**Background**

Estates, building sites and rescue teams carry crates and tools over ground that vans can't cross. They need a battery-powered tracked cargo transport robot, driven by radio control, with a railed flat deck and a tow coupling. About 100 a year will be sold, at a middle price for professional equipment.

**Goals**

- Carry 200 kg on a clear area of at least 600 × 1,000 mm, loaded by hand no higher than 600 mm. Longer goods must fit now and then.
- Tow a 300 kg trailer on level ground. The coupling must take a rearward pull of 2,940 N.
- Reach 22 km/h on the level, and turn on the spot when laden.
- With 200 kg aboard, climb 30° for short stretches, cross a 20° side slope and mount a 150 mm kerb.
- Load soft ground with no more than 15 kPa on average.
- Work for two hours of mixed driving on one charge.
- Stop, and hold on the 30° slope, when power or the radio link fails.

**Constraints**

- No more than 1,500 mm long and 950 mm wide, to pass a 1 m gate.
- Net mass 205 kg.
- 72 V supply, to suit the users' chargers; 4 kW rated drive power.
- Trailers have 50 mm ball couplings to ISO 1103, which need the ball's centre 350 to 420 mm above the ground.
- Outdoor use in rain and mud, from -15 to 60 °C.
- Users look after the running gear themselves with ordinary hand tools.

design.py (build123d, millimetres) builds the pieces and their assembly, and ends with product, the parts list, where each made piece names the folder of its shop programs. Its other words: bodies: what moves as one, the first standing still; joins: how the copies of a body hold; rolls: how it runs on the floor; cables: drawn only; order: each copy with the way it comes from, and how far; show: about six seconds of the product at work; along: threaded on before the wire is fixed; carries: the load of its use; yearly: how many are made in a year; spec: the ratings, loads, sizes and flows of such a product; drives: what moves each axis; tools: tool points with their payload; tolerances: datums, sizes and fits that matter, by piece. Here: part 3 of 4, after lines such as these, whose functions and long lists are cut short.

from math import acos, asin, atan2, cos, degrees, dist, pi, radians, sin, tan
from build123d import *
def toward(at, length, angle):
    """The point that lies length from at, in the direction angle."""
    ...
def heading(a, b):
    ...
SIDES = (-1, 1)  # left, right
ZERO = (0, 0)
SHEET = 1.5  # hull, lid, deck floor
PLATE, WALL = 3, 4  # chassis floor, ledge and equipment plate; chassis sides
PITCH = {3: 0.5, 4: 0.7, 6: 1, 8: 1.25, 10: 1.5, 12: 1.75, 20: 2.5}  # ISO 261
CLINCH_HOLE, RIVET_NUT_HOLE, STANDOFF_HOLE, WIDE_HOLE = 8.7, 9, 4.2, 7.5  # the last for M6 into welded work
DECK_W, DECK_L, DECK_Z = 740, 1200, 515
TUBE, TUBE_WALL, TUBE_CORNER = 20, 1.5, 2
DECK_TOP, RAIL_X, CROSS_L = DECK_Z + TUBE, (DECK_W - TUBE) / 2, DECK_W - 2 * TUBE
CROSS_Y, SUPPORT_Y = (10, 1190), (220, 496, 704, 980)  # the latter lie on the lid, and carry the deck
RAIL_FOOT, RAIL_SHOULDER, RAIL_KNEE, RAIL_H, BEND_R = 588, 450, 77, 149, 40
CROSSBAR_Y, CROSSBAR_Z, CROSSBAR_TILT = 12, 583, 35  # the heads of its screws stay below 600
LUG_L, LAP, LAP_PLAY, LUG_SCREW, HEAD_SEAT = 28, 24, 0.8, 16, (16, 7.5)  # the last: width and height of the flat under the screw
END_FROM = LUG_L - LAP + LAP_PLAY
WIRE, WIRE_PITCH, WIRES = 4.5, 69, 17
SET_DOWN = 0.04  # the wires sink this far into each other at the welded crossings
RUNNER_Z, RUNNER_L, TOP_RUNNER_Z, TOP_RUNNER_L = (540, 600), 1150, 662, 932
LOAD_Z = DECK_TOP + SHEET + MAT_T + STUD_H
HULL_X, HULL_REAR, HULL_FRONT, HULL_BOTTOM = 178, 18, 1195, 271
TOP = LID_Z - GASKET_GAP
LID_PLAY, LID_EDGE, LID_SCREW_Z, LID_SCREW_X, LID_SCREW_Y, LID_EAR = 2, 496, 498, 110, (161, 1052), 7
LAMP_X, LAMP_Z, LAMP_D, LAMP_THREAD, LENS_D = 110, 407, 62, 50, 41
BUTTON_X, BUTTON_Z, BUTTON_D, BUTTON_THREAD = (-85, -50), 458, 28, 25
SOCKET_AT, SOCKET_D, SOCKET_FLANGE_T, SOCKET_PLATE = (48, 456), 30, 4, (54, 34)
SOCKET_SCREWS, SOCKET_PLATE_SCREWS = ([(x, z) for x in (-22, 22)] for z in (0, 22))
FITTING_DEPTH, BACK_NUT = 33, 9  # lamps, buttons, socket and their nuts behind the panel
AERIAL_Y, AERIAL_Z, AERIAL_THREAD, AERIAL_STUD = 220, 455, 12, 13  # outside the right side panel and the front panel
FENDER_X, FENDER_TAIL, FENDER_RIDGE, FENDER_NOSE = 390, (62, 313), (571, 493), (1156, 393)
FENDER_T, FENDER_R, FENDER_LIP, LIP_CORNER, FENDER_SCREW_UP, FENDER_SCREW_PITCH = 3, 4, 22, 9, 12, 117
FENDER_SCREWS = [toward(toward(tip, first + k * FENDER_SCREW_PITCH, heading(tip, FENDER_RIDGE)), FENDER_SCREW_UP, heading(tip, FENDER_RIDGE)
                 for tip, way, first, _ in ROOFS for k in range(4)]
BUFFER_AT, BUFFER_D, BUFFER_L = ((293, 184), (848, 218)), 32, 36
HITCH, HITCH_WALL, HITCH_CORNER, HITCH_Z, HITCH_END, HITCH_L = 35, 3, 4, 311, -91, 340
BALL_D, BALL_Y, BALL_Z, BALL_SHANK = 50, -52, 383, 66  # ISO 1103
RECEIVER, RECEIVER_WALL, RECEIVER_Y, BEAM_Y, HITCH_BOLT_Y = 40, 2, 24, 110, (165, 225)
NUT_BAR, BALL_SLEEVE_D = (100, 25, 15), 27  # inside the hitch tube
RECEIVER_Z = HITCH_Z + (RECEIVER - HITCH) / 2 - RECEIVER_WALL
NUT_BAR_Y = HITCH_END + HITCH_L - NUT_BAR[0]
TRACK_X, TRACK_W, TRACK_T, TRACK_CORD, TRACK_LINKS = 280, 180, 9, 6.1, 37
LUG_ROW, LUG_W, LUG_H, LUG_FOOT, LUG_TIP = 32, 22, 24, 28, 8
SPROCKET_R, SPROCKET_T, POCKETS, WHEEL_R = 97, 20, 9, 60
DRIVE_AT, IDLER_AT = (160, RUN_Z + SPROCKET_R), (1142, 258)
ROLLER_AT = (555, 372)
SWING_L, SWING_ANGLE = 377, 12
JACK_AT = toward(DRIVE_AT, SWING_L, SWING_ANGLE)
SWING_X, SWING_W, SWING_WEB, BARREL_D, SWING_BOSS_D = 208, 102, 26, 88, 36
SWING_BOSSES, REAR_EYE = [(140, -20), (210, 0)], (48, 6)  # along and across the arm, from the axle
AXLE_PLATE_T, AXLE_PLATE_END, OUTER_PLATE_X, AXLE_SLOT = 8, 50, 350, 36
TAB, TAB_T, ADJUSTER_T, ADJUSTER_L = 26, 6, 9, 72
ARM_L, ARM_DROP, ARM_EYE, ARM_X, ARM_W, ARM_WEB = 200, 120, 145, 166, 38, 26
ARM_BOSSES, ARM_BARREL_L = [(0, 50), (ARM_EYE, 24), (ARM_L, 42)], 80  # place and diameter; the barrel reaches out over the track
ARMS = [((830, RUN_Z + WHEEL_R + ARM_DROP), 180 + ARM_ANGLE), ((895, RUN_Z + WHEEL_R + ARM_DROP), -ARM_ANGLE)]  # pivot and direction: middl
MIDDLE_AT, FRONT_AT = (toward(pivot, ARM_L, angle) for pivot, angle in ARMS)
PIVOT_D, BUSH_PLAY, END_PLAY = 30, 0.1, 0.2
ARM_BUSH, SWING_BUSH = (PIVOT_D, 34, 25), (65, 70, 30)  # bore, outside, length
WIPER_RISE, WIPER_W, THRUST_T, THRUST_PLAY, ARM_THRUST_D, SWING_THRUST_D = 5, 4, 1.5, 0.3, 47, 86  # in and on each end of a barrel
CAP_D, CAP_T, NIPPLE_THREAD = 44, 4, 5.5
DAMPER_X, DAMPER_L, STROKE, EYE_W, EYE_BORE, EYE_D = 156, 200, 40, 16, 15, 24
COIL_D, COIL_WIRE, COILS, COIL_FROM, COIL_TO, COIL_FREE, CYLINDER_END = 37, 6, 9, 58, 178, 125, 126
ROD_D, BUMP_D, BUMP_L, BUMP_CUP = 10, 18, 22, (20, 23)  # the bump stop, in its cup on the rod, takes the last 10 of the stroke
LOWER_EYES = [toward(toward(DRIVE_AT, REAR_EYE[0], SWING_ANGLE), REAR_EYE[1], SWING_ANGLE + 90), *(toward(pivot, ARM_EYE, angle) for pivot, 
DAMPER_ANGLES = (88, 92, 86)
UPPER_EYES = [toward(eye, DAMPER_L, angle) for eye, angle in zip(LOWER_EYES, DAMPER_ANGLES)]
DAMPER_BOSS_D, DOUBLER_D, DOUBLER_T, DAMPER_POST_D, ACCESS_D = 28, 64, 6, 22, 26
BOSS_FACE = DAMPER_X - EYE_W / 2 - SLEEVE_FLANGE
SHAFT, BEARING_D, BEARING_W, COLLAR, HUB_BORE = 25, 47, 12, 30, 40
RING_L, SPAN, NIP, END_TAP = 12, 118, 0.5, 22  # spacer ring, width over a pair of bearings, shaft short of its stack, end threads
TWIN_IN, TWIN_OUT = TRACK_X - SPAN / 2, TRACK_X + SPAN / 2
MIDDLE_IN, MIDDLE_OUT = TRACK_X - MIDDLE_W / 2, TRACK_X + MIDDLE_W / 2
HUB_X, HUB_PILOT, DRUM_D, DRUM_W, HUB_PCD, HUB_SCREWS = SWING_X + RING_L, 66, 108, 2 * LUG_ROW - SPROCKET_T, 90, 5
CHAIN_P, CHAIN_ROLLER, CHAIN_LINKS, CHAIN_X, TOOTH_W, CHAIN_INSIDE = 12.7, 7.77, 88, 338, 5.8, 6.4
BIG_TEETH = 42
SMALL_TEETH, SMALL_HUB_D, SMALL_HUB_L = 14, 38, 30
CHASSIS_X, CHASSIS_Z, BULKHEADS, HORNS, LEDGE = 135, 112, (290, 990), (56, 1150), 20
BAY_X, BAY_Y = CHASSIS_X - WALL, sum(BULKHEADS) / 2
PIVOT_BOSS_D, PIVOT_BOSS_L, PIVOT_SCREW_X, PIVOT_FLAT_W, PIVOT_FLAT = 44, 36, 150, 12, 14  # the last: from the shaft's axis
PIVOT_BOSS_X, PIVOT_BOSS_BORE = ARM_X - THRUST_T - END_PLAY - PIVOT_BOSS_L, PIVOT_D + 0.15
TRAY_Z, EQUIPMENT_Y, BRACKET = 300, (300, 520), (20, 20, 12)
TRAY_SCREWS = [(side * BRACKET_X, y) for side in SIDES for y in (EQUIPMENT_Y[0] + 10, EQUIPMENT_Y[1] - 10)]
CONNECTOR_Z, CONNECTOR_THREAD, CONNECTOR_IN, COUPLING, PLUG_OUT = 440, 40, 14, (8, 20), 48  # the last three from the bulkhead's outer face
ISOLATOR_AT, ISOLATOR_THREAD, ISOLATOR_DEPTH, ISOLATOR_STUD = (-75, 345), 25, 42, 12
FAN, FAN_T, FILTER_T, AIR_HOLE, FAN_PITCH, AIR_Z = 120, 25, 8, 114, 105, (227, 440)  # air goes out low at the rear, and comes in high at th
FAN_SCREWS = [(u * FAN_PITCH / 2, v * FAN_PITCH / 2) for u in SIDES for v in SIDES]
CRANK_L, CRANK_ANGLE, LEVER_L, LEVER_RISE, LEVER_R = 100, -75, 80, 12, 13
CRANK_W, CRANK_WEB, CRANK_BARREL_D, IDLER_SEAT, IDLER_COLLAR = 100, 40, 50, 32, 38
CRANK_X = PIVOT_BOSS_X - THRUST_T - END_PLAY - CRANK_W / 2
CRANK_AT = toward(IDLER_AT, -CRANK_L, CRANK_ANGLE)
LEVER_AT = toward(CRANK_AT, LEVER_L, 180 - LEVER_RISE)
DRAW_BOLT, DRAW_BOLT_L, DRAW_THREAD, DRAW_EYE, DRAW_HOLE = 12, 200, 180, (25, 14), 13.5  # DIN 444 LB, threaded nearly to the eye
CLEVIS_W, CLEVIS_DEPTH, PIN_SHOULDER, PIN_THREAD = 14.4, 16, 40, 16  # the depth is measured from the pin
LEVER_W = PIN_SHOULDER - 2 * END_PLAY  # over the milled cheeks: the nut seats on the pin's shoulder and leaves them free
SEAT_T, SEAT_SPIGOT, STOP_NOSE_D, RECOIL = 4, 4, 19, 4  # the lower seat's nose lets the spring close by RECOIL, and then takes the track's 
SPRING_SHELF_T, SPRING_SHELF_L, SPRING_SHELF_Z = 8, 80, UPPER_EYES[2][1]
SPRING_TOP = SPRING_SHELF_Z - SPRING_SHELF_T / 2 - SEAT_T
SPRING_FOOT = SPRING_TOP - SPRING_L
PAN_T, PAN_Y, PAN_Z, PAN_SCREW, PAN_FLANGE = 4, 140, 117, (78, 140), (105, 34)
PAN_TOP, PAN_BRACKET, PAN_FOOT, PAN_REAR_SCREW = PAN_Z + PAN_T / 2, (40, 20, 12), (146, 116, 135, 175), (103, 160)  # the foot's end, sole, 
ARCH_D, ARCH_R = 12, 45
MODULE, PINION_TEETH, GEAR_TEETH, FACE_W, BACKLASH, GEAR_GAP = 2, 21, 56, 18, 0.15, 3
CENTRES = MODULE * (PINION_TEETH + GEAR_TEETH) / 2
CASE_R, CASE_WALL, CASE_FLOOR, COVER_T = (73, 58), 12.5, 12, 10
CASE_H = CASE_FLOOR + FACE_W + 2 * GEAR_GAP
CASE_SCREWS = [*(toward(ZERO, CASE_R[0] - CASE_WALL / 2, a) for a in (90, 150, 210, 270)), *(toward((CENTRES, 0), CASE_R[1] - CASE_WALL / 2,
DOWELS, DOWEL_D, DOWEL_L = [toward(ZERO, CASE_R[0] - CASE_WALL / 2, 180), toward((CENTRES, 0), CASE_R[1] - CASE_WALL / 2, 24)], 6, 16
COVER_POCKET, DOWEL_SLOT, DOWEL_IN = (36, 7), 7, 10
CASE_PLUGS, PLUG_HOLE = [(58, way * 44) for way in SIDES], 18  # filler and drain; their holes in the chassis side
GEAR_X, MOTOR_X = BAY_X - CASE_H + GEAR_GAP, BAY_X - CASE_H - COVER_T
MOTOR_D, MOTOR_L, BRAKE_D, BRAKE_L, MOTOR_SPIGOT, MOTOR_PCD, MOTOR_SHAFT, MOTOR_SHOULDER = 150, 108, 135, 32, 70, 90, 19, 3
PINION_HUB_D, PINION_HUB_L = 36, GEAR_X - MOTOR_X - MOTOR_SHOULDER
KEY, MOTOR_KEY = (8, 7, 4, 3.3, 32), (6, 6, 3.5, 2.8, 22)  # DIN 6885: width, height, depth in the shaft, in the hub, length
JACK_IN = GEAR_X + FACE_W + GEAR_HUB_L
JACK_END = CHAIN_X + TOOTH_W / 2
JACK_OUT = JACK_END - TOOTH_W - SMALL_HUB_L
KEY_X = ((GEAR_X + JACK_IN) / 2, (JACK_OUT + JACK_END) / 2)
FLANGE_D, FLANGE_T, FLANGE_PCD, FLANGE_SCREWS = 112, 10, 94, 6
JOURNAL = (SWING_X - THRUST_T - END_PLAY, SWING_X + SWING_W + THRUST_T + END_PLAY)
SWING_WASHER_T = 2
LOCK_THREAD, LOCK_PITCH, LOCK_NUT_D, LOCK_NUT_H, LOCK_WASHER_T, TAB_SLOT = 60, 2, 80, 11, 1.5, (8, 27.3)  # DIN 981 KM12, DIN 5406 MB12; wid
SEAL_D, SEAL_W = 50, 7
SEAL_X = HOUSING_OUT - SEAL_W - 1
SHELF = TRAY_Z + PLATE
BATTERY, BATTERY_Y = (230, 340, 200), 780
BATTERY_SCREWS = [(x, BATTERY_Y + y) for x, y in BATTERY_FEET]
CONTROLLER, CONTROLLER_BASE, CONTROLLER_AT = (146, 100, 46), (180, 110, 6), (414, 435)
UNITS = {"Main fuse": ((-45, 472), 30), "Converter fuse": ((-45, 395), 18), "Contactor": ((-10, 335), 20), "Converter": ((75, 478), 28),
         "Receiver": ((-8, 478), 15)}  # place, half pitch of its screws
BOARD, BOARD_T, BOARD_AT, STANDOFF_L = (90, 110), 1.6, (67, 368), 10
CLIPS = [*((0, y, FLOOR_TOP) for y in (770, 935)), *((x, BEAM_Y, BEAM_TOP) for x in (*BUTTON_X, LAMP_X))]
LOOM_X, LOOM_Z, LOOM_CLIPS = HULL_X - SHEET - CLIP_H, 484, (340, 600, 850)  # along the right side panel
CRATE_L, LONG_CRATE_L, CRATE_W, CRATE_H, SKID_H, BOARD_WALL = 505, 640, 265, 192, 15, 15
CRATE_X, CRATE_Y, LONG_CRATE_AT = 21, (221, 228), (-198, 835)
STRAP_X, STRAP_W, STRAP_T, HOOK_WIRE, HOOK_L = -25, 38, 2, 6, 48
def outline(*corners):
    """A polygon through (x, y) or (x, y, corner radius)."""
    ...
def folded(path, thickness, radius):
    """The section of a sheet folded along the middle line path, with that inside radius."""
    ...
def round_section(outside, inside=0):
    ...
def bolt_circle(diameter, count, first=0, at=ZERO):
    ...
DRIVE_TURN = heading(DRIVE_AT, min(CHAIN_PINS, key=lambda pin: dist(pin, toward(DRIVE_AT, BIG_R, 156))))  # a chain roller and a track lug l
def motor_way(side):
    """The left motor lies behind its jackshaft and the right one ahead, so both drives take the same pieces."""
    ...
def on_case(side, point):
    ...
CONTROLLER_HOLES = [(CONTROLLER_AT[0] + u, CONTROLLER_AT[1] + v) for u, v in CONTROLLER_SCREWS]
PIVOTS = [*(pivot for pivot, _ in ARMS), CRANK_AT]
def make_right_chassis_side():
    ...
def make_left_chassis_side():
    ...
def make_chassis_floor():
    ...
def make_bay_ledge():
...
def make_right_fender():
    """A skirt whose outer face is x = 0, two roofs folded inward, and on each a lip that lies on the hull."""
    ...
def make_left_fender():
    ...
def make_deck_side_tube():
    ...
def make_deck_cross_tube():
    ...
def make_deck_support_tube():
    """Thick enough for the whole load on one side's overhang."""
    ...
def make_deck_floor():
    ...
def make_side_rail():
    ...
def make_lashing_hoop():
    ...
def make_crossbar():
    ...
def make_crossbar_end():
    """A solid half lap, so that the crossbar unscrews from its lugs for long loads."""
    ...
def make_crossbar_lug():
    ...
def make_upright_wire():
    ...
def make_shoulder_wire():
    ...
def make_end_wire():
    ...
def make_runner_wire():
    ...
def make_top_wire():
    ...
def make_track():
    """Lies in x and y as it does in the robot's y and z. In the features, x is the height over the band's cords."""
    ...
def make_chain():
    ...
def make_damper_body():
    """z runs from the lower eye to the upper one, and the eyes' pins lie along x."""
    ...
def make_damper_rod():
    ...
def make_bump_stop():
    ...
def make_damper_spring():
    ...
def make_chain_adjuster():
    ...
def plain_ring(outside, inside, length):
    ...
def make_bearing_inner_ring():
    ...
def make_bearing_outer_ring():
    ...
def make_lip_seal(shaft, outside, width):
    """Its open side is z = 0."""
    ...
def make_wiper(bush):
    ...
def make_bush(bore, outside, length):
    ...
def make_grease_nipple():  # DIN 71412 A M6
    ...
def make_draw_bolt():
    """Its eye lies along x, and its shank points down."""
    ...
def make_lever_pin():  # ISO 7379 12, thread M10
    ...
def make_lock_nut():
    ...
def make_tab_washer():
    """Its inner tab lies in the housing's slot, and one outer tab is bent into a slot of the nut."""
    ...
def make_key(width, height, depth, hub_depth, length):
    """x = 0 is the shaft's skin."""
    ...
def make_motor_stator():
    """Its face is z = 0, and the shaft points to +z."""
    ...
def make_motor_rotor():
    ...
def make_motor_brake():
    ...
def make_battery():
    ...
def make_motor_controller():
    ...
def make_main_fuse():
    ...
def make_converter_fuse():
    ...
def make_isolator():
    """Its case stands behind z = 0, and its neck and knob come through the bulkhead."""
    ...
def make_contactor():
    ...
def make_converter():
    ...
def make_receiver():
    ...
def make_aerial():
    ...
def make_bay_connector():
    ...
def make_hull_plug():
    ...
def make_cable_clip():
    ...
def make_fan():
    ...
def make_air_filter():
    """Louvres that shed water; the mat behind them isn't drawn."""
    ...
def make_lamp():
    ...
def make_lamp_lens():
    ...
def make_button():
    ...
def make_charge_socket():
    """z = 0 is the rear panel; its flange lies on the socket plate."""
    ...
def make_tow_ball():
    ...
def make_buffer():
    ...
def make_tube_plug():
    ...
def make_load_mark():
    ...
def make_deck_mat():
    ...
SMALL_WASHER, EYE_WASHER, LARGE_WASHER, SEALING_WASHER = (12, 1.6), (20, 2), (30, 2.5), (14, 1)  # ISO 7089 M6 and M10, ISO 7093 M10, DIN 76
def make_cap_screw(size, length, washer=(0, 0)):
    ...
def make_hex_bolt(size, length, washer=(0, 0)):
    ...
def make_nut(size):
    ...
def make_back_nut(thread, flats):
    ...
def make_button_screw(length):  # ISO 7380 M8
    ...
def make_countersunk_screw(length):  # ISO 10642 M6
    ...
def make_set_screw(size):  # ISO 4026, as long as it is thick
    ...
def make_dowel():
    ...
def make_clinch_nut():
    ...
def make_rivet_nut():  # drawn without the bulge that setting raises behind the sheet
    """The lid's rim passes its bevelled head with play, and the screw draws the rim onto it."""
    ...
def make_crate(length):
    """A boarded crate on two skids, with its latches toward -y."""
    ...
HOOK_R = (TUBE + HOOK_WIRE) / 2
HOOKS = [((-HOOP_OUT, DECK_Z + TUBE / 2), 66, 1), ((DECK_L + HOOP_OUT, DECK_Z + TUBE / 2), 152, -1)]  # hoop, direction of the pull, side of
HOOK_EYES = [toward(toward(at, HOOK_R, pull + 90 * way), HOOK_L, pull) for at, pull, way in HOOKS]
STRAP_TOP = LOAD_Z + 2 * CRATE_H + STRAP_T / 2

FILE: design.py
STRAP_PATH = [toward(HOOK_EYES[0], 4, HOOKS[0][1]), (3.3, 617.5), (CRATE_Y[1] - 2, STRAP_TOP),
              (CRATE_Y[1] + CRATE_W + 2, STRAP_TOP), toward(HOOK_EYES[1], 4, HOOKS[1][1])]
STRAP_SLOPE = heading(*STRAP_PATH[1:3])
RATCHET_AT = toward(STRAP_PATH[1], 225, STRAP_SLOPE)


def make_strap():
    turns = [((2, 52, 690), (0, 0.5, 0.9), 54), ((2, 40, 672), (-0.1, 0.45, 0.9), 70), ((-2, 10, 632), (0.2, 0.4, 0.9), 58), ((-22, -10, 600), (0.55, 0.45, 0.7), 56)]
    with BuildPart() as p:
        for centre, axis, outside in turns:  # the spare length, wound round the strap
            extrude(Plane(centre, z_dir=axis) * round_section(outside, 30), STRAP_W / 2, both=True)
        for at, room in (((CROSSBAR_Y, CROSSBAR_Z), TUBE + 1), (toward(HOOK_EYES[0], -10, HOOKS[0][1]), 28)):
            extrude(Plane((0, *at), z_dir=(1, 0, 0)) * round_section(room), 2 * STRAP_W, both=True, mode=Mode.SUBTRACT)
        extrude(Plane.YZ * folded(STRAP_PATH, STRAP_T, 2), STRAP_W / 2, both=True)
        with BuildSketch(Plane.YZ):
            with Locations(*HOOK_EYES):
                add(round_section(HOOK_WIRE + 2 * STRAP_T, HOOK_WIRE))
        extrude(amount=STRAP_W / 2 - 4, both=True)
    return p.part


def make_strap_hook():
    """A double J hook round a tube along x; it pulls toward +z."""
    gap, eye = HOOK_WIRE / 2 + 0.5, STRAP_W / 2 + 9
    with BuildPart() as p:
        with BuildLine() as line:
            FilletPolyline(*((x, -HOOK_R, z) for x, z in ((-gap, 0), (-gap, 16), (-eye - 4, HOOK_L), (eye + 4, HOOK_L), (gap, 16), (gap, 0))), radius=6)
            for x in (-gap, gap):
                ThreePointArc((x, -HOOK_R, 0), (x, 0, -HOOK_R), (x, *toward(ZERO, HOOK_R, -10)))
        path = line.wire()
        sweep(Plane(path @ 0, z_dir=path % 0) * round_section(HOOK_WIRE), path)
    return p.part


def make_ratchet():
    """Its spool lies along x; the strap runs along z, over the frame's floor."""
    inside = STRAP_W / 2 + 5
    with BuildPart() as p:
        cheek = outline((4, 24, 12), (4, -84, 6), (-20, -84, 8), (-22, -62), (-25, -126, 6), (-42, -126, 6), (-38, -50, 30), (-40, 24, 20))
        for side in SIDES:
            extrude(Plane.YZ.offset(side * inside) * cheek, side * 3)
        with Locations((0, STRAP_T / 2 + 1.5, -45)):
            Box(2 * inside, 3, 50)
        for y, z, diameter, proud in ((-19, 0, 20, 7), (-19, 0, 34, -3), (-9, -72, 13, 8), (-33, -117, 10, 1), (-30, -52, 8, 4)):
            extrude(Plane((0, y, z), z_dir=(1, 0, 0)) * round_section(diameter), inside + proud, both=True)
    return p.part


# ---- Places ----

def across(side, x, at, turn=0, way=1):
    """At (y, z) on that side, x from the middle: the piece's z points outward (way -1: inward), and its x is turned up from forward."""
    return Plane((side * x, *at), (0, *toward(ZERO, 1, turn)), (side * way, 0, 0)).location


def both(*places):
    """The same places, as for across, on the left and then on the right."""
    return [across(side, *place) for side in SIDES for place in places]


def in_drives(*places):
    """Places (x, point of the gear case, turn, way) in the left drive and then in the right one."""
    return [across(side, x, on_case(side, at), motor_way(side) + turn, way) for side in SIDES for x, at, turn, way in places]


def in_barrels(barrels, depth, way=1):
    """At both ends of each (place, inner x, outer x) barrel, depth inside its face: the piece's z points into the barrel (way -1: out of it)."""
    return both(*((x + end * depth, at, 0, end * way) for at, *faces in barrels for x, end in zip(faces, (1, -1))))


def radial(at):
    """At (x, z) of a piece, pointing along its x."""
    return Pos(at[0], 0, at[1]) * Rot(0, 90, 0)


def facing(way, x, y, z):
    """The piece's z points forward (way 1) or back, and its y up."""
    return Plane((x, y, z), (-way, 0, 0), (0, way, 0)).location


def on_swing(along, off):
    return toward(toward(DRIVE_AT, along, SWING_ANGLE), off, SWING_ANGLE + 90)


def behind_axles(along):
    """On the four chain adjusters' studs, z to the rear."""
    return [Plane((side * x, *on_swing(-along, 0)), (1, 0, 0), (0, *toward(ZERO, -1, SWING_ANGLE))).location for side in SIDES for x in ADJUSTER_X]


def on_hull(way, x, z, depth=0):
    return facing(way, x, (HULL_FRONT if way > 0 else HULL_REAR) - way * depth, z)


def upright(number):
    return [Pos(side * RAIL_X, DECK_L / 2 + n * WIRE_PITCH, DECK_TOP) * Rot(0, 0, 90 if n * WIRE_PITCH < RAIL_SHOULDER else -90) for side in SIDES for n in number]


def runner(length, *heights):
    return [facing(1, side * (RAIL_X + WIRE - SET_DOWN), (DECK_L - length) / 2, z) for side in SIDES for z in heights]


PLATE_FACES = (SWING_X - AXLE_PLATE_T, OUTER_PLATE_X + AXLE_PLATE_T)
ADJUSTER_X = (PLATE_FACES[0] - ADJUSTER_T / 2, PLATE_FACES[1] + ADJUSTER_T / 2)
MOTOR_AXIS = (CENTRES, 0)
PINIONS = in_drives((MOTOR_X + MOTOR_SHOULDER, MOTOR_AXIS, 0, 1))
PIVOT_BOSSES = both(*((PIVOT_BOSS_X, at, -90) for at in PIVOTS))
SWING_ARMS = [across(1, side * (SWING_X + SWING_W / 2), DRIVE_AT, SWING_ANGLE) for side in SIDES]
ROAD_ARMS, CRANKS = both(*((ARM_X + ARM_W / 2, *arm) for arm in ARMS)), [across(1, side * CRANK_X, CRANK_AT, -LEVER_RISE) for side in SIDES]
SWING_BARRELS = [(JACK_AT, SWING_X, SWING_X + SWING_W)]
ARM_BARRELS = [*((pivot, ARM_X, ARM_X + ARM_BARREL_L) for pivot, _ in ARMS), (CRANK_AT, IDLER_X, IDLER_X + CRANK_W)]
DRAW_BOLTS = [Pos(side * CRANK_X, LEVER_AT[0], 0) for side in SIDES]
OUTLET, INLET = (facing(way, 0, y, z) for way, y, z in zip(SIDES, BULKHEADS, AIR_Z))
CONNECTOR, ISOLATOR = facing(-1, 0, BULKHEADS[0], CONNECTOR_Z), facing(-1, ISOLATOR_AT[0], BULKHEADS[0], ISOLATOR_AT[1])
IN_BAY = Pos(0, 0, -PLATE) * Rot(180, 0, 0)  # behind a bulkhead
BEARINGS = both(*((x, at) for at, start, end in ((DRIVE_AT, HUB_X, HUB_X + SPAN), (MIDDLE_AT, MIDDLE_IN, MIDDLE_OUT), (FRONT_AT, TWIN_IN, TWIN_OUT),
                                                 (IDLER_AT, TWIN_IN, TWIN_OUT), (ROLLER_AT, TWIN_IN, TWIN_OUT), (JACK_AT, JACK_IN, JACK_OUT))
                                                 for x in (start, end - BEARING_W)))
DAMPERS = [Plane((side * DAMPER_X, *eye), (1, 0, 0), (0, *toward(ZERO, 1, angle))).location for side in SIDES for eye, angle in zip(LOWER_EYES, DAMPER_ANGLES)]
EYE_SEATS = both(*((ARM_X, at, 0, -1) for at in LOWER_EYES), *((BOSS_FACE, at) for at in UPPER_EYES))
HUB_SCREW_AT = bolt_circle(HUB_PCD, HUB_SCREWS, DRIVE_TURN, DRIVE_AT)
CROSSBARS = [Pos(0, y, CROSSBAR_Z) * Rot(way * CROSSBAR_TILT, 0, 0) for y, way in ((CROSSBAR_Y, 1), (DECK_L - CROSSBAR_Y, -1))]
LUGS = [bar * Rot(0, 0, turn) * Pos(-CROSS_L / 2, 0, 0) for turn in (0, 180) for bar in CROSSBARS]
HITCH_FLOOR = HITCH_Z - HITCH / 2 + HITCH_WALL

if __name__ == "__main__":
    def copies(piece, places):
        return [place * piece for place in places]

    assembly = Compound(children=[
        Pos(0, 0, 0) * make_chassis_floor(),  # Chassis floor-1
        Pos(-CHASSIS_X, 0, 0) * make_left_chassis_side(),  # Left chassis side-1
        Pos(BAY_X, 0, 0) * make_right_chassis_side(),  # Right chassis side-1
        Pos(0, BAY_Y, TOP - PLATE) * make_bay_ledge(),  # Bay ledge-1
        *copies(make_bay_bracket(), [Pos(*at, z - BRACKET[2] / 2) for at, z in sorted([*((at, TRAY_Z) for at in TRAY_SCREWS),
                                                                                       *((at, SHELF) for at in BATTERY_SCREWS)])]),  # Bay bracket
        *copies(make_pivot_boss(), PIVOT_BOSSES),  # Pivot boss
        *copies(make_pivot_shaft(), [across(1, 0, pivot, -90) for pivot, _ in ARMS]),  # Pivot shaft
        across(1, 0, CRANK_AT, -90) * make_crank_pivot(),  # Crank pivot-1
        *copies(make_set_screw(8), [place * radial((PIVOT_FLAT + 8, PIVOT_SCREW_X - PIVOT_BOSS_X)) for place in PIVOT_BOSSES]),  # Pivot screw
        across(1, 0, ROLLER_AT) * make_roller_sleeve(),  # Roller sleeve-1
        *copies(make_hull_post(), both(*((CHASSIS_X, at) for at in FENDER_SCREWS))),  # Hull post
        *copies(make_damper_boss(), both(*((BAY_X - DOUBLER_T, at) for at in UPPER_EYES))),  # Damper boss
        *copies(make_boss_doubler(), both(*((BAY_X - DOUBLER_T, at) for at in UPPER_EYES[:2]))),  # Boss doubler
        Pos(0, 0, SPRING_SHELF_Z - SPRING_SHELF_T / 2) * make_spring_shelf(),  # Spring shelf-1
        *copies(make_pan_bracket(), [Pos(side * BAY_X, PAN_REAR_SCREW[1], PAN_TOP + PAN_BRACKET[2] / 2) * Rot(0, 0, 90 + 90 * side) for side in SIDES]),  # Pan bracket
        Pos(0, RECEIVER_Y, RECEIVER_Z) * Rot(0, 0, 90) * make_hitch_receiver(),  # Hitch receiver-1
        Pos(0, BEAM_Y, RECEIVER_Z + RECEIVER) * make_hitch_beam(),  # Hitch beam-1
        Pos(0, HITCH_END, HITCH_Z) * Rot(0, 0, 90) * make_hitch_tube(),  # Hitch tube-1
        Pos(0, NUT_BAR_Y, HITCH_FLOOR + NUT_BAR[2] / 2) * Rot(0, 0, 90) * make_hitch_nut_bar(),  # Hitch nut bar-1
        *copies(make_hex_bolt(10, 20, LARGE_WASHER), [Pos(0, y, RECEIVER_Z - RECEIVER / 2) * Rot(180, 0, 0) for y in HITCH_BOLT_Y]),  # Hitch bolt
        Pos(0, BALL_Y, HITCH_FLOOR) * make_ball_sleeve(),  # Ball sleeve-1
        Pos(0, BALL_Y, HITCH_Z + HITCH / 2) * make_tow_ball(),  # Tow ball-1
        Pos(0, BALL_Y, HITCH_Z - HITCH / 2) * Rot(180, 0, 0) * make_nut(20),  # Tow ball nut-1
        Pos(0, PAN_Y, 0) * make_belly_pan(),  # Belly pan-1
        facing(-1, 0, PAN_Y - ARCH_D / 2, 0) * make_arched_member(),  # Arched member-1
        *copies(make_cap_screw(6, 16, SMALL_WASHER), [*(facing(-1, side * PAN_SCREW[0], BULKHEADS[0] - PAN_T, PAN_SCREW[1]) for side in SIDES),
                                                      *(Pos(side * PAN_REAR_SCREW[0], PAN_REAR_SCREW[1], PAN_TOP - PAN_T) * Rot(180, 0, 0) for side in SIDES)]),  # Pan screw
        *copies(make_clinch_nut(), [facing(1, side * PAN_SCREW[0], BULKHEADS[0] + PLATE, PAN_SCREW[1]) for side in SIDES]),  # Pan nut
        Pos(0, BAY_Y, TOP) * make_lid_gasket(),  # Lid gasket-1

        *copies(make_gear_case(), in_drives((BAY_X, ZERO, 0, -1))),  # Gear case

        *copies(make_gear_cover(), in_drives((BAY_X - CASE_H, ZERO, 0, -1))),  # Gear cover
        *copies(make_dowel(), in_drives(*((BAY_X - CASE_H + DOWEL_IN, at, 0, -1) for at in DOWELS))),  # Case dowel
        *copies(make_cap_screw(6, 50, SMALL_WASHER), in_drives(*((CHASSIS_X, at, 0, 1) for at in CASE_SCREWS))),  # Case screw
        *copies(make_cap_screw(8, 12, SEALING_WASHER), in_drives(*((BAY_X, at, 0, 1) for at in CASE_PLUGS))),  # Case plug
        *copies(make_motor_stator(), in_drives((MOTOR_X, MOTOR_AXIS, 0, 1))),  # Motor stator
        *copies(make_motor_rotor(), in_drives((MOTOR_X, MOTOR_AXIS, 0, 1))),  # Motor rotor
        *copies(make_motor_brake(), in_drives((MOTOR_X - MOTOR_L, MOTOR_AXIS, 0, 1))),  # Motor brake and encoder
        *copies(make_countersunk_screw(20), in_drives(*((MOTOR_X + COVER_T, at, 0, 1) for at in MOTOR_SCREWS))),  # Motor screw
        *copies(make_pinion(), PINIONS),  # Pinion
        *copies(make_set_screw(6), [place * radial((MOTOR_SHAFT / 2 + MOTOR_KEY[1] - MOTOR_KEY[2] + 6, PINION_HUB_L / 2)) for place in PINIONS]),  # Pinion screw
        *copies(make_gear(), in_drives((JACK_IN, ZERO, 0, -1))),  # Gear
        *copies(make_jackshaft(), in_drives((GEAR_X, ZERO, 0, 1))),  # Jackshaft
        *copies(make_key(*KEY), in_drives(*((x, (SHAFT / 2, 0), 0, 1) for x in KEY_X))),  # Shaft key
        *copies(make_shaft_housing(), both((0, JACK_AT))),  # Shaft housing
        *copies(make_cap_screw(8, 25), both(*((CHASSIS_X + FLANGE_T, at) for at in bolt_circle(FLANGE_PCD, FLANGE_SCREWS, at=JACK_AT)))),  # Housing screw
        *copies(make_lip_seal(SMALL_HUB_D, SEAL_D, SEAL_W), both((SEAL_X, JACK_AT))),  # Shaft seal
        *copies(make_chain_sprocket(), in_drives((JACK_OUT, ZERO, 0, 1))),  # Chain sprocket
        *copies(make_chain(), [across(1, side * CHAIN_X, ZERO) for side in SIDES]),  # Chain

        *copies(make_swing_sleeve(), both((JOURNAL[0], JACK_AT))),  # Swing sleeve
        *copies(make_swing_washer(), both((JOURNAL[0], JACK_AT, 0, -1), (JOURNAL[1], JACK_AT))),  # Swing washer
        *copies(make_swing_arm(), SWING_ARMS),  # Swing arm
        *copies(make_bush(*SWING_BUSH), in_barrels(SWING_BARRELS, WIPER_W)),  # Swing bush
        *copies(make_wiper(SWING_BUSH), in_barrels(SWING_BARRELS, WIPER_W, -1)),  # Swing wiper
        *copies(plain_ring(SWING_THRUST_D, SWING_BUSH[0] + THRUST_PLAY, THRUST_T), in_barrels(SWING_BARRELS, -END_PLAY, -1)),  # Swing thrust washer
        *copies(make_tab_washer(), both((JOURNAL[1] + SWING_WASHER_T, JACK_AT))),  # Tab washer
        *copies(make_lock_nut(), both((JOURNAL[1] + SWING_WASHER_T + LOCK_WASHER_T, JACK_AT))),  # Swing lock nut
        *copies(make_axle_plate(), [across(1, side * (x + AXLE_PLATE_T / 2) - AXLE_PLATE_T / 2, DRIVE_AT, SWING_ANGLE) for side in SIDES
                                    for x in (PLATE_FACES[0], OUTER_PLATE_X)]),  # Axle plate
        *copies(make_adjuster_tab(), behind_axles(AXLE_PLATE_END)),  # Adjuster tab
        *copies(make_damper_post(), both((PLATE_FACES[0], LOWER_EYES[0], 0, -1))),  # Damper post
        *copies(make_plate_spacer(), both(*((SWING_X + SWING_W, on_swing(*at)) for at in SWING_BOSSES))),  # Plate spacer
        *copies(make_hex_bolt(12, 30), both(*((PLATE_FACES[0], on_swing(*at), 0, -1) for at in SWING_BOSSES))),  # Inner plate bolt
        *copies(make_hex_bolt(12, 70), both(*((PLATE_FACES[1], on_swing(*at)) for at in SWING_BOSSES))),  # Outer plate bolt
        *copies(make_drive_axle(), both(((SWING_X + OUTER_PLATE_X) / 2, DRIVE_AT))),  # Drive axle
        *copies(make_chain_adjuster(), both(*((x, DRIVE_AT, SWING_ANGLE) for x in ADJUSTER_X))),  # Chain adjuster
        *copies(make_nut(8), behind_axles(AXLE_PLATE_END + TAB_T)),  # Adjuster nut
        *copies(make_nut(12), both((PLATE_FACES[0] - ADJUSTER_T, DRIVE_AT, 0, -1), (PLATE_FACES[1] + ADJUSTER_T, DRIVE_AT))),  # Axle nut
        *copies(make_drive_hub(), both((HUB_X, DRIVE_AT, DRIVE_TURN))),  # Drive hub
        *copies(make_track_sprocket(), both(*((TRACK_X + way * LUG_ROW - SPROCKET_T / 2, DRIVE_AT, DRIVE_TURN) for way in SIDES))),  # Track sprocket
        *copies(make_guide_ring(), both((TRACK_X, DRIVE_AT))),  # Guide ring
        *copies(make_chain_wheel_spacer(), both((SPROCKET_OUT, DRIVE_AT, DRIVE_TURN))),  # Chain wheel spacer
        *copies(make_chain_wheel(), both((JACK_END - TOOTH_W, DRIVE_AT, DRIVE_TURN))),  # Chain wheel
        *copies(make_cap_screw(8, 35), both(*((HUB_X + DRUM[0] - SPROCKET_T, at, 0, -1) for at in HUB_SCREW_AT))),  # Sprocket screw
        *copies(make_button_screw(55), both(*((JACK_END, at) for at in HUB_SCREW_AT))),  # Chain wheel screw

        *copies(make_road_arm(), ROAD_ARMS),  # Road arm
        *copies(make_idler_crank(), CRANKS),  # Idler crank
        *copies(make_bush(*ARM_BUSH), in_barrels(ARM_BARRELS, WIPER_W)),  # Arm bush
        *copies(make_wiper(ARM_BUSH), in_barrels(ARM_BARRELS, WIPER_W, -1)),  # Arm wiper
        *copies(plain_ring(ARM_THRUST_D, PIVOT_D + THRUST_PLAY, THRUST_T), in_barrels(ARM_BARRELS, -END_PLAY, -1)),  # Arm thrust washer
        *copies(make_grease_nipple(), [place for k in range(2) for place in (SWING_ARMS[k] * Pos(SWING_L, 0, 0) * radial(SWING_NIPPLE),
                                                                             *(arm * radial(ARM_NIPPLE) for arm in ROAD_ARMS[2 * k:2 * k + 2]),
                                                                             CRANKS[k] * Rot(0, 0, 90) * radial(CRANK_NIPPLE))]),  # Grease nipple
        *copies(make_middle_axle(), both((ARM_X, MIDDLE_AT))),  # Middle axle
        *copies(make_front_axle(), both((ARM_X, FRONT_AT))),  # Front axle
        *copies(make_idler_axle(), both((IDLER_X, IDLER_AT))),  # Idler axle
        across(1, 0, ROLLER_AT) * make_roller_axle(),  # Roller axle-1
        *copies(make_middle_wheel(), both((TRACK_X, MIDDLE_AT))),  # Middle wheel
        *copies(make_twin_wheel(), both((TRACK_X, FRONT_AT), (TRACK_X, IDLER_AT), (TRACK_X, ROLLER_AT))),  # Twin wheel
        *copies(make_bearing_inner_ring(), BEARINGS),  # Bearing inner ring
        *copies(make_bearing_outer_ring(), BEARINGS),  # Bearing outer ring
        *copies(make_spacer_ring(), both((SWING_X, DRIVE_AT), (HUB_X + SPAN, DRIVE_AT), (MIDDLE_IN + BEARING_W, MIDDLE_AT))),  # Spacer ring
        *copies(make_spacer_tube(), both((HUB_X + BEARING_W, DRIVE_AT), *((TWIN_IN + BEARING_W, at) for at in (FRONT_AT, IDLER_AT, ROLLER_AT)))),  # Spacer tube
        *copies(make_hex_bolt(10, 20, LARGE_WASHER), both((ARM_X, MIDDLE_AT, 0, -1), (MIDDLE_OUT, MIDDLE_AT), (ARM_X, FRONT_AT, 0, -1), (TWIN_OUT, FRONT_AT),
                                                          (IDLER_X - CAP_T, IDLER_AT, 0, -1), (TWIN_OUT, IDLER_AT), (GEAR_X, JACK_AT, 0, -1),
                                                          (JACK_END + CAP_T, JACK_AT), (TWIN_OUT, ROLLER_AT), *((PIVOT_END + CAP_T, pivot) for pivot, _ in ARMS))),  # End screw
        *copies(make_end_cap(), both((IDLER_X, IDLER_AT, 0, -1), *((PIVOT_END, pivot) for pivot, _ in ARMS))),  # End cap
        *copies(make_sprocket_cap(), both((JACK_END, JACK_AT))),  # Sprocket cap
        across(1, -CRANK_SPACER[2] / 2, CRANK_AT) * make_crank_spacer(),  # Crank spacer-1
        *copies(make_lever_pin(), both((CRANK_X - LEVER_W / 2, LEVER_AT, 0, -1))),  # Lever pin
        *copies(make_nut(10), both((CRANK_X - LEVER_W / 2 + PIN_SHOULDER, LEVER_AT))),  # Lever pin nut
        *copies(make_draw_bolt(), [place * Pos(0, 0, LEVER_AT[1]) for place in DRAW_BOLTS]),  # Draw bolt
        *copies(make_spring_seat(), [place * Pos(0, 0, SPRING_TOP + SEAT_T) * Rot(180, 0, 0) for place in DRAW_BOLTS]),  # Spring seat
        *copies(make_idler_spring(), [place * Pos(0, 0, SPRING_FOOT) for place in DRAW_BOLTS]),  # Idler spring
        *copies(make_recoil_stop(), [place * Pos(0, 0, SPRING_FOOT - SEAT_T) for place in DRAW_BOLTS]),  # Recoil stop
        *copies(make_nut(DRAW_BOLT), [place * Pos(0, 0, SPRING_FOOT - SEAT_T) * Rot(180, 0, 0) for place in DRAW_BOLTS]),  # Tensioner nut
        *copies(make_damper_body(), DAMPERS),  # Damper body
        *copies(make_damper_rod(), DAMPERS),  # Damper rod
        *copies(make_bump_stop(), [place * Pos(0, 0, COIL_TO - BUMP_L) for place in DAMPERS]),  # Bump stop
        *copies(make_damper_spring(), [place * Pos(0, 0, COIL_FROM) for place in DAMPERS]),  # Damper spring
        *copies(make_damper_sleeve(), EYE_SEATS),  # Damper sleeve
        *copies(make_hex_bolt(10, 35, EYE_WASHER), [place * Pos(0, 0, SLEEVE_L) for place in EYE_SEATS]),  # Damper bolt
        *copies(make_track(), [across(1, side * TRACK_X, ZERO) for side in SIDES]),  # Track

        Pos(0, 0, TRAY_Z) * make_equipment_plate(),  # Equipment plate-1
        *copies(make_cap_screw(6, 16, SMALL_WASHER), [Pos(*at, SHELF) for at in TRAY_SCREWS]),  # Tray screw
        Pos(0, BATTERY_Y, SHELF) * make_battery(),  # Battery-1
        *copies(make_cap_screw(6, 16, SMALL_WASHER), [Pos(*at, SHELF + PLATE) for at in BATTERY_SCREWS]),  # Battery screw
        *copies(make_motor_controller(), both((BAY_X, CONTROLLER_AT, 0, -1))),  # Motor controller
        *copies(make_cap_screw(6, 16, SMALL_WASHER), both(*((BAY_X - CONTROLLER_BASE[2], at, 0, -1) for at in CONTROLLER_HOLES))),  # Controller screw
        *copies(make_clinch_nut(), both(*((CHASSIS_X, at) for at in CONTROLLER_HOLES))),  # Controller nut
        Pos(*UNITS["Main fuse"][0], SHELF) * make_main_fuse(),  # Main fuse-1
        Pos(*UNITS["Converter fuse"][0], SHELF) * make_converter_fuse(),  # Converter fuse-1
        Pos(*UNITS["Contactor"][0], SHELF) * make_contactor(),  # Contactor-1
        Pos(*UNITS["Converter"][0], SHELF) * make_converter(),  # Converter-1
        Pos(*UNITS["Receiver"][0], SHELF) * make_receiver(),  # Receiver-1
        *copies(make_cap_screw(4, 10), [Pos(*at, TRAY_Z) * Rot(180, 0, 0) for at in UNIT_SCREWS]),  # Unit screw
        *copies(plain_ring(STANDOFF_HOLE, 3, STANDOFF_L), [Pos(*at, TRAY_Z) for at in STANDOFFS]),  # Board standoff
        Pos(*BOARD_AT, TRAY_Z + STANDOFF_L) * make_control_board(),  # Control board-1
        *copies(make_cap_screw(3, 8), [Pos(*at, TRAY_Z + STANDOFF_L + BOARD_T) for at in STANDOFFS]),  # Board screw
        ISOLATOR * Pos(0, 0, -PLATE) * make_isolator(),  # Isolator-1
        ISOLATOR * make_back_nut(ISOLATOR_THREAD, 32),  # Isolator nut-1
        CONNECTOR * make_bay_connector(),  # Bay connector-1
        CONNECTOR * IN_BAY * make_back_nut(CONNECTOR_THREAD, 46),  # Connector nut-1
        CONNECTOR * make_hull_plug(),  # Hull plug-1
        INLET * make_fan(),  # Fan-1
        *copies(make_air_filter(), [OUTLET, INLET * Pos(0, 0, FAN_T)]),  # Air filter
        *copies(make_cap_screw(4, 20), [OUTLET * Pos(*at, FILTER_T) for at in FAN_SCREWS]),  # Filter screw
        *copies(make_cap_screw(4, 45), [INLET * Pos(*at, FAN_T + FILTER_T) for at in FAN_SCREWS]),  # Fan screw
        *copies(make_nut(4), [place * Pos(*at) * IN_BAY for place in (OUTLET, INLET) for at in FAN_SCREWS]),  # Filter nut
        *copies(make_aerial(), [across(1, HULL_X, (AERIAL_Y, AERIAL_Z)), on_hull(1, 0, AERIAL_Z)]),  # Aerial
        *copies(make_back_nut(AERIAL_THREAD, 17), [across(1, HULL_X - SHEET, (AERIAL_Y, AERIAL_Z), 0, -1), on_hull(1, 0, AERIAL_Z, SHEET + BACK_NUT)]),  # Aerial nut
        *copies(make_cable_clip(), [*(Pos(*at) for at in CLIPS), *(across(1, HULL_X - SHEET, (y, LOOM_Z), 90, -1) for y in LOOM_CLIPS)]),  # Cable clip

        Pos(0, HULL_REAR, 0) * make_rear_panel(),  # Rear panel-1
        Pos(0, HULL_FRONT, 0) * Rot(0, 0, 180) * make_front_panel(),  # Front panel-1
        across(1, -HULL_X, ZERO) * make_left_side_panel(),  # Left side panel-1
        across(1, HULL_X - SHEET, ZERO) * make_right_side_panel(),  # Right side panel-1
        *copies(make_rivet_nut(), lid_screws(0)),  # Lid nut
        *copies(make_lamp(), [on_hull(way, side * LAMP_X, LAMP_Z) for way in SIDES for side in SIDES]),  # Lamp
        *copies(make_lamp_lens(), [on_hull(way, side * LAMP_X, LAMP_Z) for way in SIDES for side in SIDES]),  # Lamp lens
        *copies(make_back_nut(LAMP_THREAD, 58), [on_hull(way, side * LAMP_X, LAMP_Z, SHEET + BACK_NUT) for way in SIDES for side in SIDES]),  # Lamp nut
        *copies(make_button(), [on_hull(-1, x, BUTTON_Z) for x in BUTTON_X]),  # Push button
        *copies(make_back_nut(BUTTON_THREAD, 29), [on_hull(-1, x, BUTTON_Z, SHEET + BACK_NUT) * Rot(0, 0, 90) for x in BUTTON_X]),  # Button nut
        on_hull(-1, *SOCKET_AT) * make_socket_plate(),  # Socket plate-1
        on_hull(-1, *SOCKET_AT) * make_charge_socket(),  # Charge socket-1
        *copies(make_cap_screw(4, 16), [on_hull(-1, *SOCKET_AT) * Pos(*at, SHEET + SOCKET_FLANGE_T) for at in SOCKET_SCREWS]),  # Socket screw
        *copies(make_cap_screw(4, 12), [on_hull(-1, *SOCKET_AT) * Pos(*at, SHEET) for at in SOCKET_PLATE_SCREWS]),  # Socket plate screw
        *copies(make_nut(4), [on_hull(-1, *SOCKET_AT) * Pos(*at, -SHEET) * Rot(180, 0, 0) for at in SOCKET_SCREWS + SOCKET_PLATE_SCREWS]),  # Socket nut
        Pos(-FENDER_X, 0, 0) * make_left_fender(),  # Left fender-1
        Pos(FENDER_X, 0, 0) * make_right_fender(),  # Right fender-1
        *copies(make_cap_screw(6, 16, SMALL_WASHER), both(*((HULL_X + FENDER_T, at) for at in FENDER_SCREWS))),  # Fender screw
        *copies(make_buffer(), both(*((FENDER_X, at) for at in BUFFER_AT))),  # Side buffer
        *copies(make_nut(8), both(*((FENDER_X - FENDER_T, at, 0, -1) for at in BUFFER_AT))),  # Buffer nut

        Pos(0, 0, 0) * make_hull_lid(),  # Hull lid-1
        *copies(make_cap_screw(6, 16, SMALL_WASHER), lid_screws(LID_PLAY + SHEET)),  # Lid screw
        *copies(make_deck_side_tube(), [Pos(side * RAIL_X, DECK_L / 2, DECK_Z + TUBE / 2) * Rot(0, 0, 90) for side in SIDES]),  # Deck side tube
        *copies(make_deck_cross_tube(), [Pos(0, y, DECK_Z + TUBE / 2) for y in CROSS_Y]),  # Deck cross tube
        *copies(make_deck_support_tube(), [Pos(0, y, DECK_Z + TUBE / 2) for y in SUPPORT_Y]),  # Deck support tube
        *copies(make_load_mark(), both((RAIL_X + TUBE / 2, (DECK_L / 2, DECK_Z + TUBE / 2)))),  # Load mark
        *copies(make_tube_plug(), [facing(way, side * RAIL_X, y, DECK_Z + TUBE / 2) for side in SIDES for y, way in ((0, -1), (DECK_L, 1))]),  # Tube plug
        Pos(0, DECK_L / 2, DECK_TOP) * make_deck_floor(),  # Deck floor-1
        Pos(0, DECK_L / 2, DECK_TOP + SHEET) * make_deck_mat(),  # Deck mat-1
        *copies(make_side_rail(), [across(1, side * RAIL_X, (DECK_L / 2, DECK_TOP)) for side in SIDES]),  # Side rail
        *copies(make_lashing_hoop(), [Pos(0, y, DECK_Z + TUBE / 2) * Rot(0, 0, turn) for y, turn in ((0, 180), (DECK_L, 0))]),  # Lashing hoop
        *copies(make_upright_wire(), upright(range(2 - WIRES // 2, WIRES // 2 - 1))),  # Upright wire
        *copies(make_shoulder_wire(), upright((1 - WIRES // 2, WIRES // 2 - 1))),  # Shoulder wire
        *copies(make_end_wire(), upright((-(WIRES // 2), WIRES // 2))),  # End wire
        *copies(make_runner_wire(), runner(RUNNER_L, *RUNNER_Z)),  # Runner wire
        *copies(make_top_wire(), runner(TOP_RUNNER_L, TOP_RUNNER_Z)),  # Top wire
        *copies(make_crossbar_lug(), LUGS),  # Crossbar lug
        *copies(make_crossbar(), CROSSBARS),  # Crossbar
        *copies(make_crossbar_end(), [lug * Pos(END_FROM, 0, 0) for lug in LUGS]),  # Crossbar end
        *copies(make_cap_screw(8, 16), [lug * Pos(LUG_SCREW, 0, HEAD_SEAT[1]) for lug in LUGS]),  # Crossbar screw

        *copies(make_crate(CRATE_L), [Pos(CRATE_X, y + CRATE_W / 2, LOAD_Z + k * CRATE_H) for k, y in enumerate(CRATE_Y)]),  # Crate
        Pos(*LONG_CRATE_AT, LOAD_Z) * Rot(0, 0, -90) * make_crate(LONG_CRATE_L),  # Long crate-1
        Pos(STRAP_X, 0, 0) * make_strap(),  # Strap-1
        *copies(make_strap_hook(), [Plane((STRAP_X, *at), (way, 0, 0), (0, *toward(ZERO, 1, pull))).location for at, pull, way in HOOKS]),  # Strap hook
        Plane((STRAP_X, *RATCHET_AT), (1, 0, 0), (0, *toward(ZERO, 1, STRAP_SLOPE))).location * make_ratchet(),  # Strap ratchet-1
    ])


# ---- The product ----

GREEN, BLACK, CRATE_GREEN = "#3f5546 paint", "#17181b paint", "#44552a paint"
S235, S355, DC01, C45, CRMO = "mild steel S235", "structural steel S355", "steel DC01", "steel C45", "alloy steel 42CrMo4"
ALUMINIUM, ZINC, ANODISED = "aluminium 6061-T6", "zinc steel", "dark grey anodised aluminium"
HAND = {-1: "left", 1: "right"}
ABOVE, BELOW, AHEAD, BEHIND, X = [0, 0, 1], [0, 0, -1], [0, 1, 0], [0, -1, 0], [1, 0, 0]
RATIO = GEAR_TEETH / PINION_TEETH * BIG_TEETH / SMALL_TEETH
MOTOR_RATED, MOTOR_PEAK, EFFICIENCY, TOP_SPEED = 6.4, 23, 0.95, 22e6 / 3600  # N m, N m, -, mm/s
MOTOR = (f"permanent-magnet synchronous motor 72 V 2 kW, {MOTOR_RATED} N m rated, {MOTOR_PEAK} N m peak, 4800 rpm, "
         "with oil-tight flange and shaft seal, encoder and 12 V spring-applied brake 24 N m")
DAMPER = f"hydraulic coil-over damper {DAMPER_L} mm, stroke {STROKE} mm, spring 48 N/mm, {COIL_FREE} mm free and {COIL_TO - COIL_FROM} mm fitted"
LAMP = "LED lamp 12 V 10 W, IP67"
STRAP = "ratchet strap 38 mm with double J hooks"
PER_SIDE = {"Bearing inner ring": 12, "Bearing outer ring": 12, "Spacer ring": 3, "Spacer tube": 4, "End screw": 11, "End cap": 3, "Twin wheel": 3, "Road arm": 2,
            "Arm bush": 6, "Arm wiper": 6, "Arm thrust washer": 6, "Grease nipple": 4, "Pivot boss": 3, "Pivot screw": 3, "Case plug": 2,
            "Swing wiper": 2, "Swing washer": 2, "Swing thrust washer": 2, "Bump stop": 3, "Boss doubler": 2,
            "Damper body": 3, "Damper rod": 3, "Damper spring": 3, "Damper sleeve": 6, "Damper bolt": 6, "Damper boss": 3, "Hull post": 8, "Fender screw": 8,
            "Case dowel": 2, "Case screw": 6, "Motor screw": 4, "Shaft key": 2, "Housing screw": FLANGE_SCREWS, "Swing bush": 2, "Axle plate": 2, "Adjuster tab": 2,
            "Plate spacer": 2, "Inner plate bolt": 2, "Outer plate bolt": 2, "Chain adjuster": 2, "Adjuster nut": 2, "Axle nut": 2, "Track sprocket": 2,
            "Sprocket screw": HUB_SCREWS, "Chain wheel screw": HUB_SCREWS, "Bay bracket": 4, "Controller nut": 4, "Controller screw": 4, "Side buffer": 2, "Buffer nut": 2,
            "Tube plug": 2, "Upright wire": WIRES - 4, "Shoulder wire": 2, "End wire": 2, "Runner wire": 2, "Crossbar lug": 2}


def made(material, finish, *names):
    return {name: {"folder": name.lower().replace(" ", "_"), "material": material, "finish": finish} for name in names}


def bought(what, *names, **more):
    return {name: {"bought": what, **more} for name in names}


def thread(male, d, start, end, pitch=None, at=ZERO):
    return {"male": male, "d": d, "pitch": pitch or PITCH[d], "from": [*at, start], "to": [*at, end]}


def washer_screw(what, size, length, washer, grams, *names):
    return bought(what, *names, material="bolt steel 23MnB4", finish=ZINC, grams=grams, threads=[thread(True, size, 0, washer[1] - length)])


def unit(name, what, grams, finish="black plastic", material="PBT-GF30"):
    return bought(what, name, material=material, finish=finish, grams=grams, threads=[thread(False, 4, 0, 9, at=(0, way * UNITS[name][1])) for way in SIDES])


def named(name, *numbers):
    return [f"{name}-{n}" for n in numbers]


def every(name, count):
    return named(name, *range(1, count + 1))


def put(what, way=None, travel=0, **more):
    return {"put": [what] if isinstance(what, str) else what, **({"from": way, "travel": travel} if way else {}), **more}


def group(name, *steps):
    return {"group": name, "steps": list(steps)}


def joined(how, base, *others):
    return [[other, base, how] for other in others]


def arm_travel(pivot, lower, upper):
    """The turn of an arm that closes its damper by the stroke."""
    arm, frame = dist(pivot, lower), dist(pivot, upper)
    opened, closed = (degrees(acos((arm**2 + frame**2 - length**2) / (2 * arm * frame))) for length in (DAMPER_L, DAMPER_L - STROKE))
    return round(opened - closed, 2)


def crank_turn(z):
    """The turn of an idler crank that brings its lever's pin to the height z."""
    return round(LEVER_RISE + degrees(asin((CRANK_AT[1] - z) / LEVER_L)), 2)

# Back until the recoil stop meets the upper seat; forward until the lever's cheeks land on the shelf
CRANK_RANGE = [crank_turn(LEVER_AT[1] + RECOIL), crank_turn(SPRING_SHELF_Z + SPRING_SHELF_T / 2 + LEVER_R - CLEVIS_W / 2 * tan(radians(WEB_DRAFT)))]
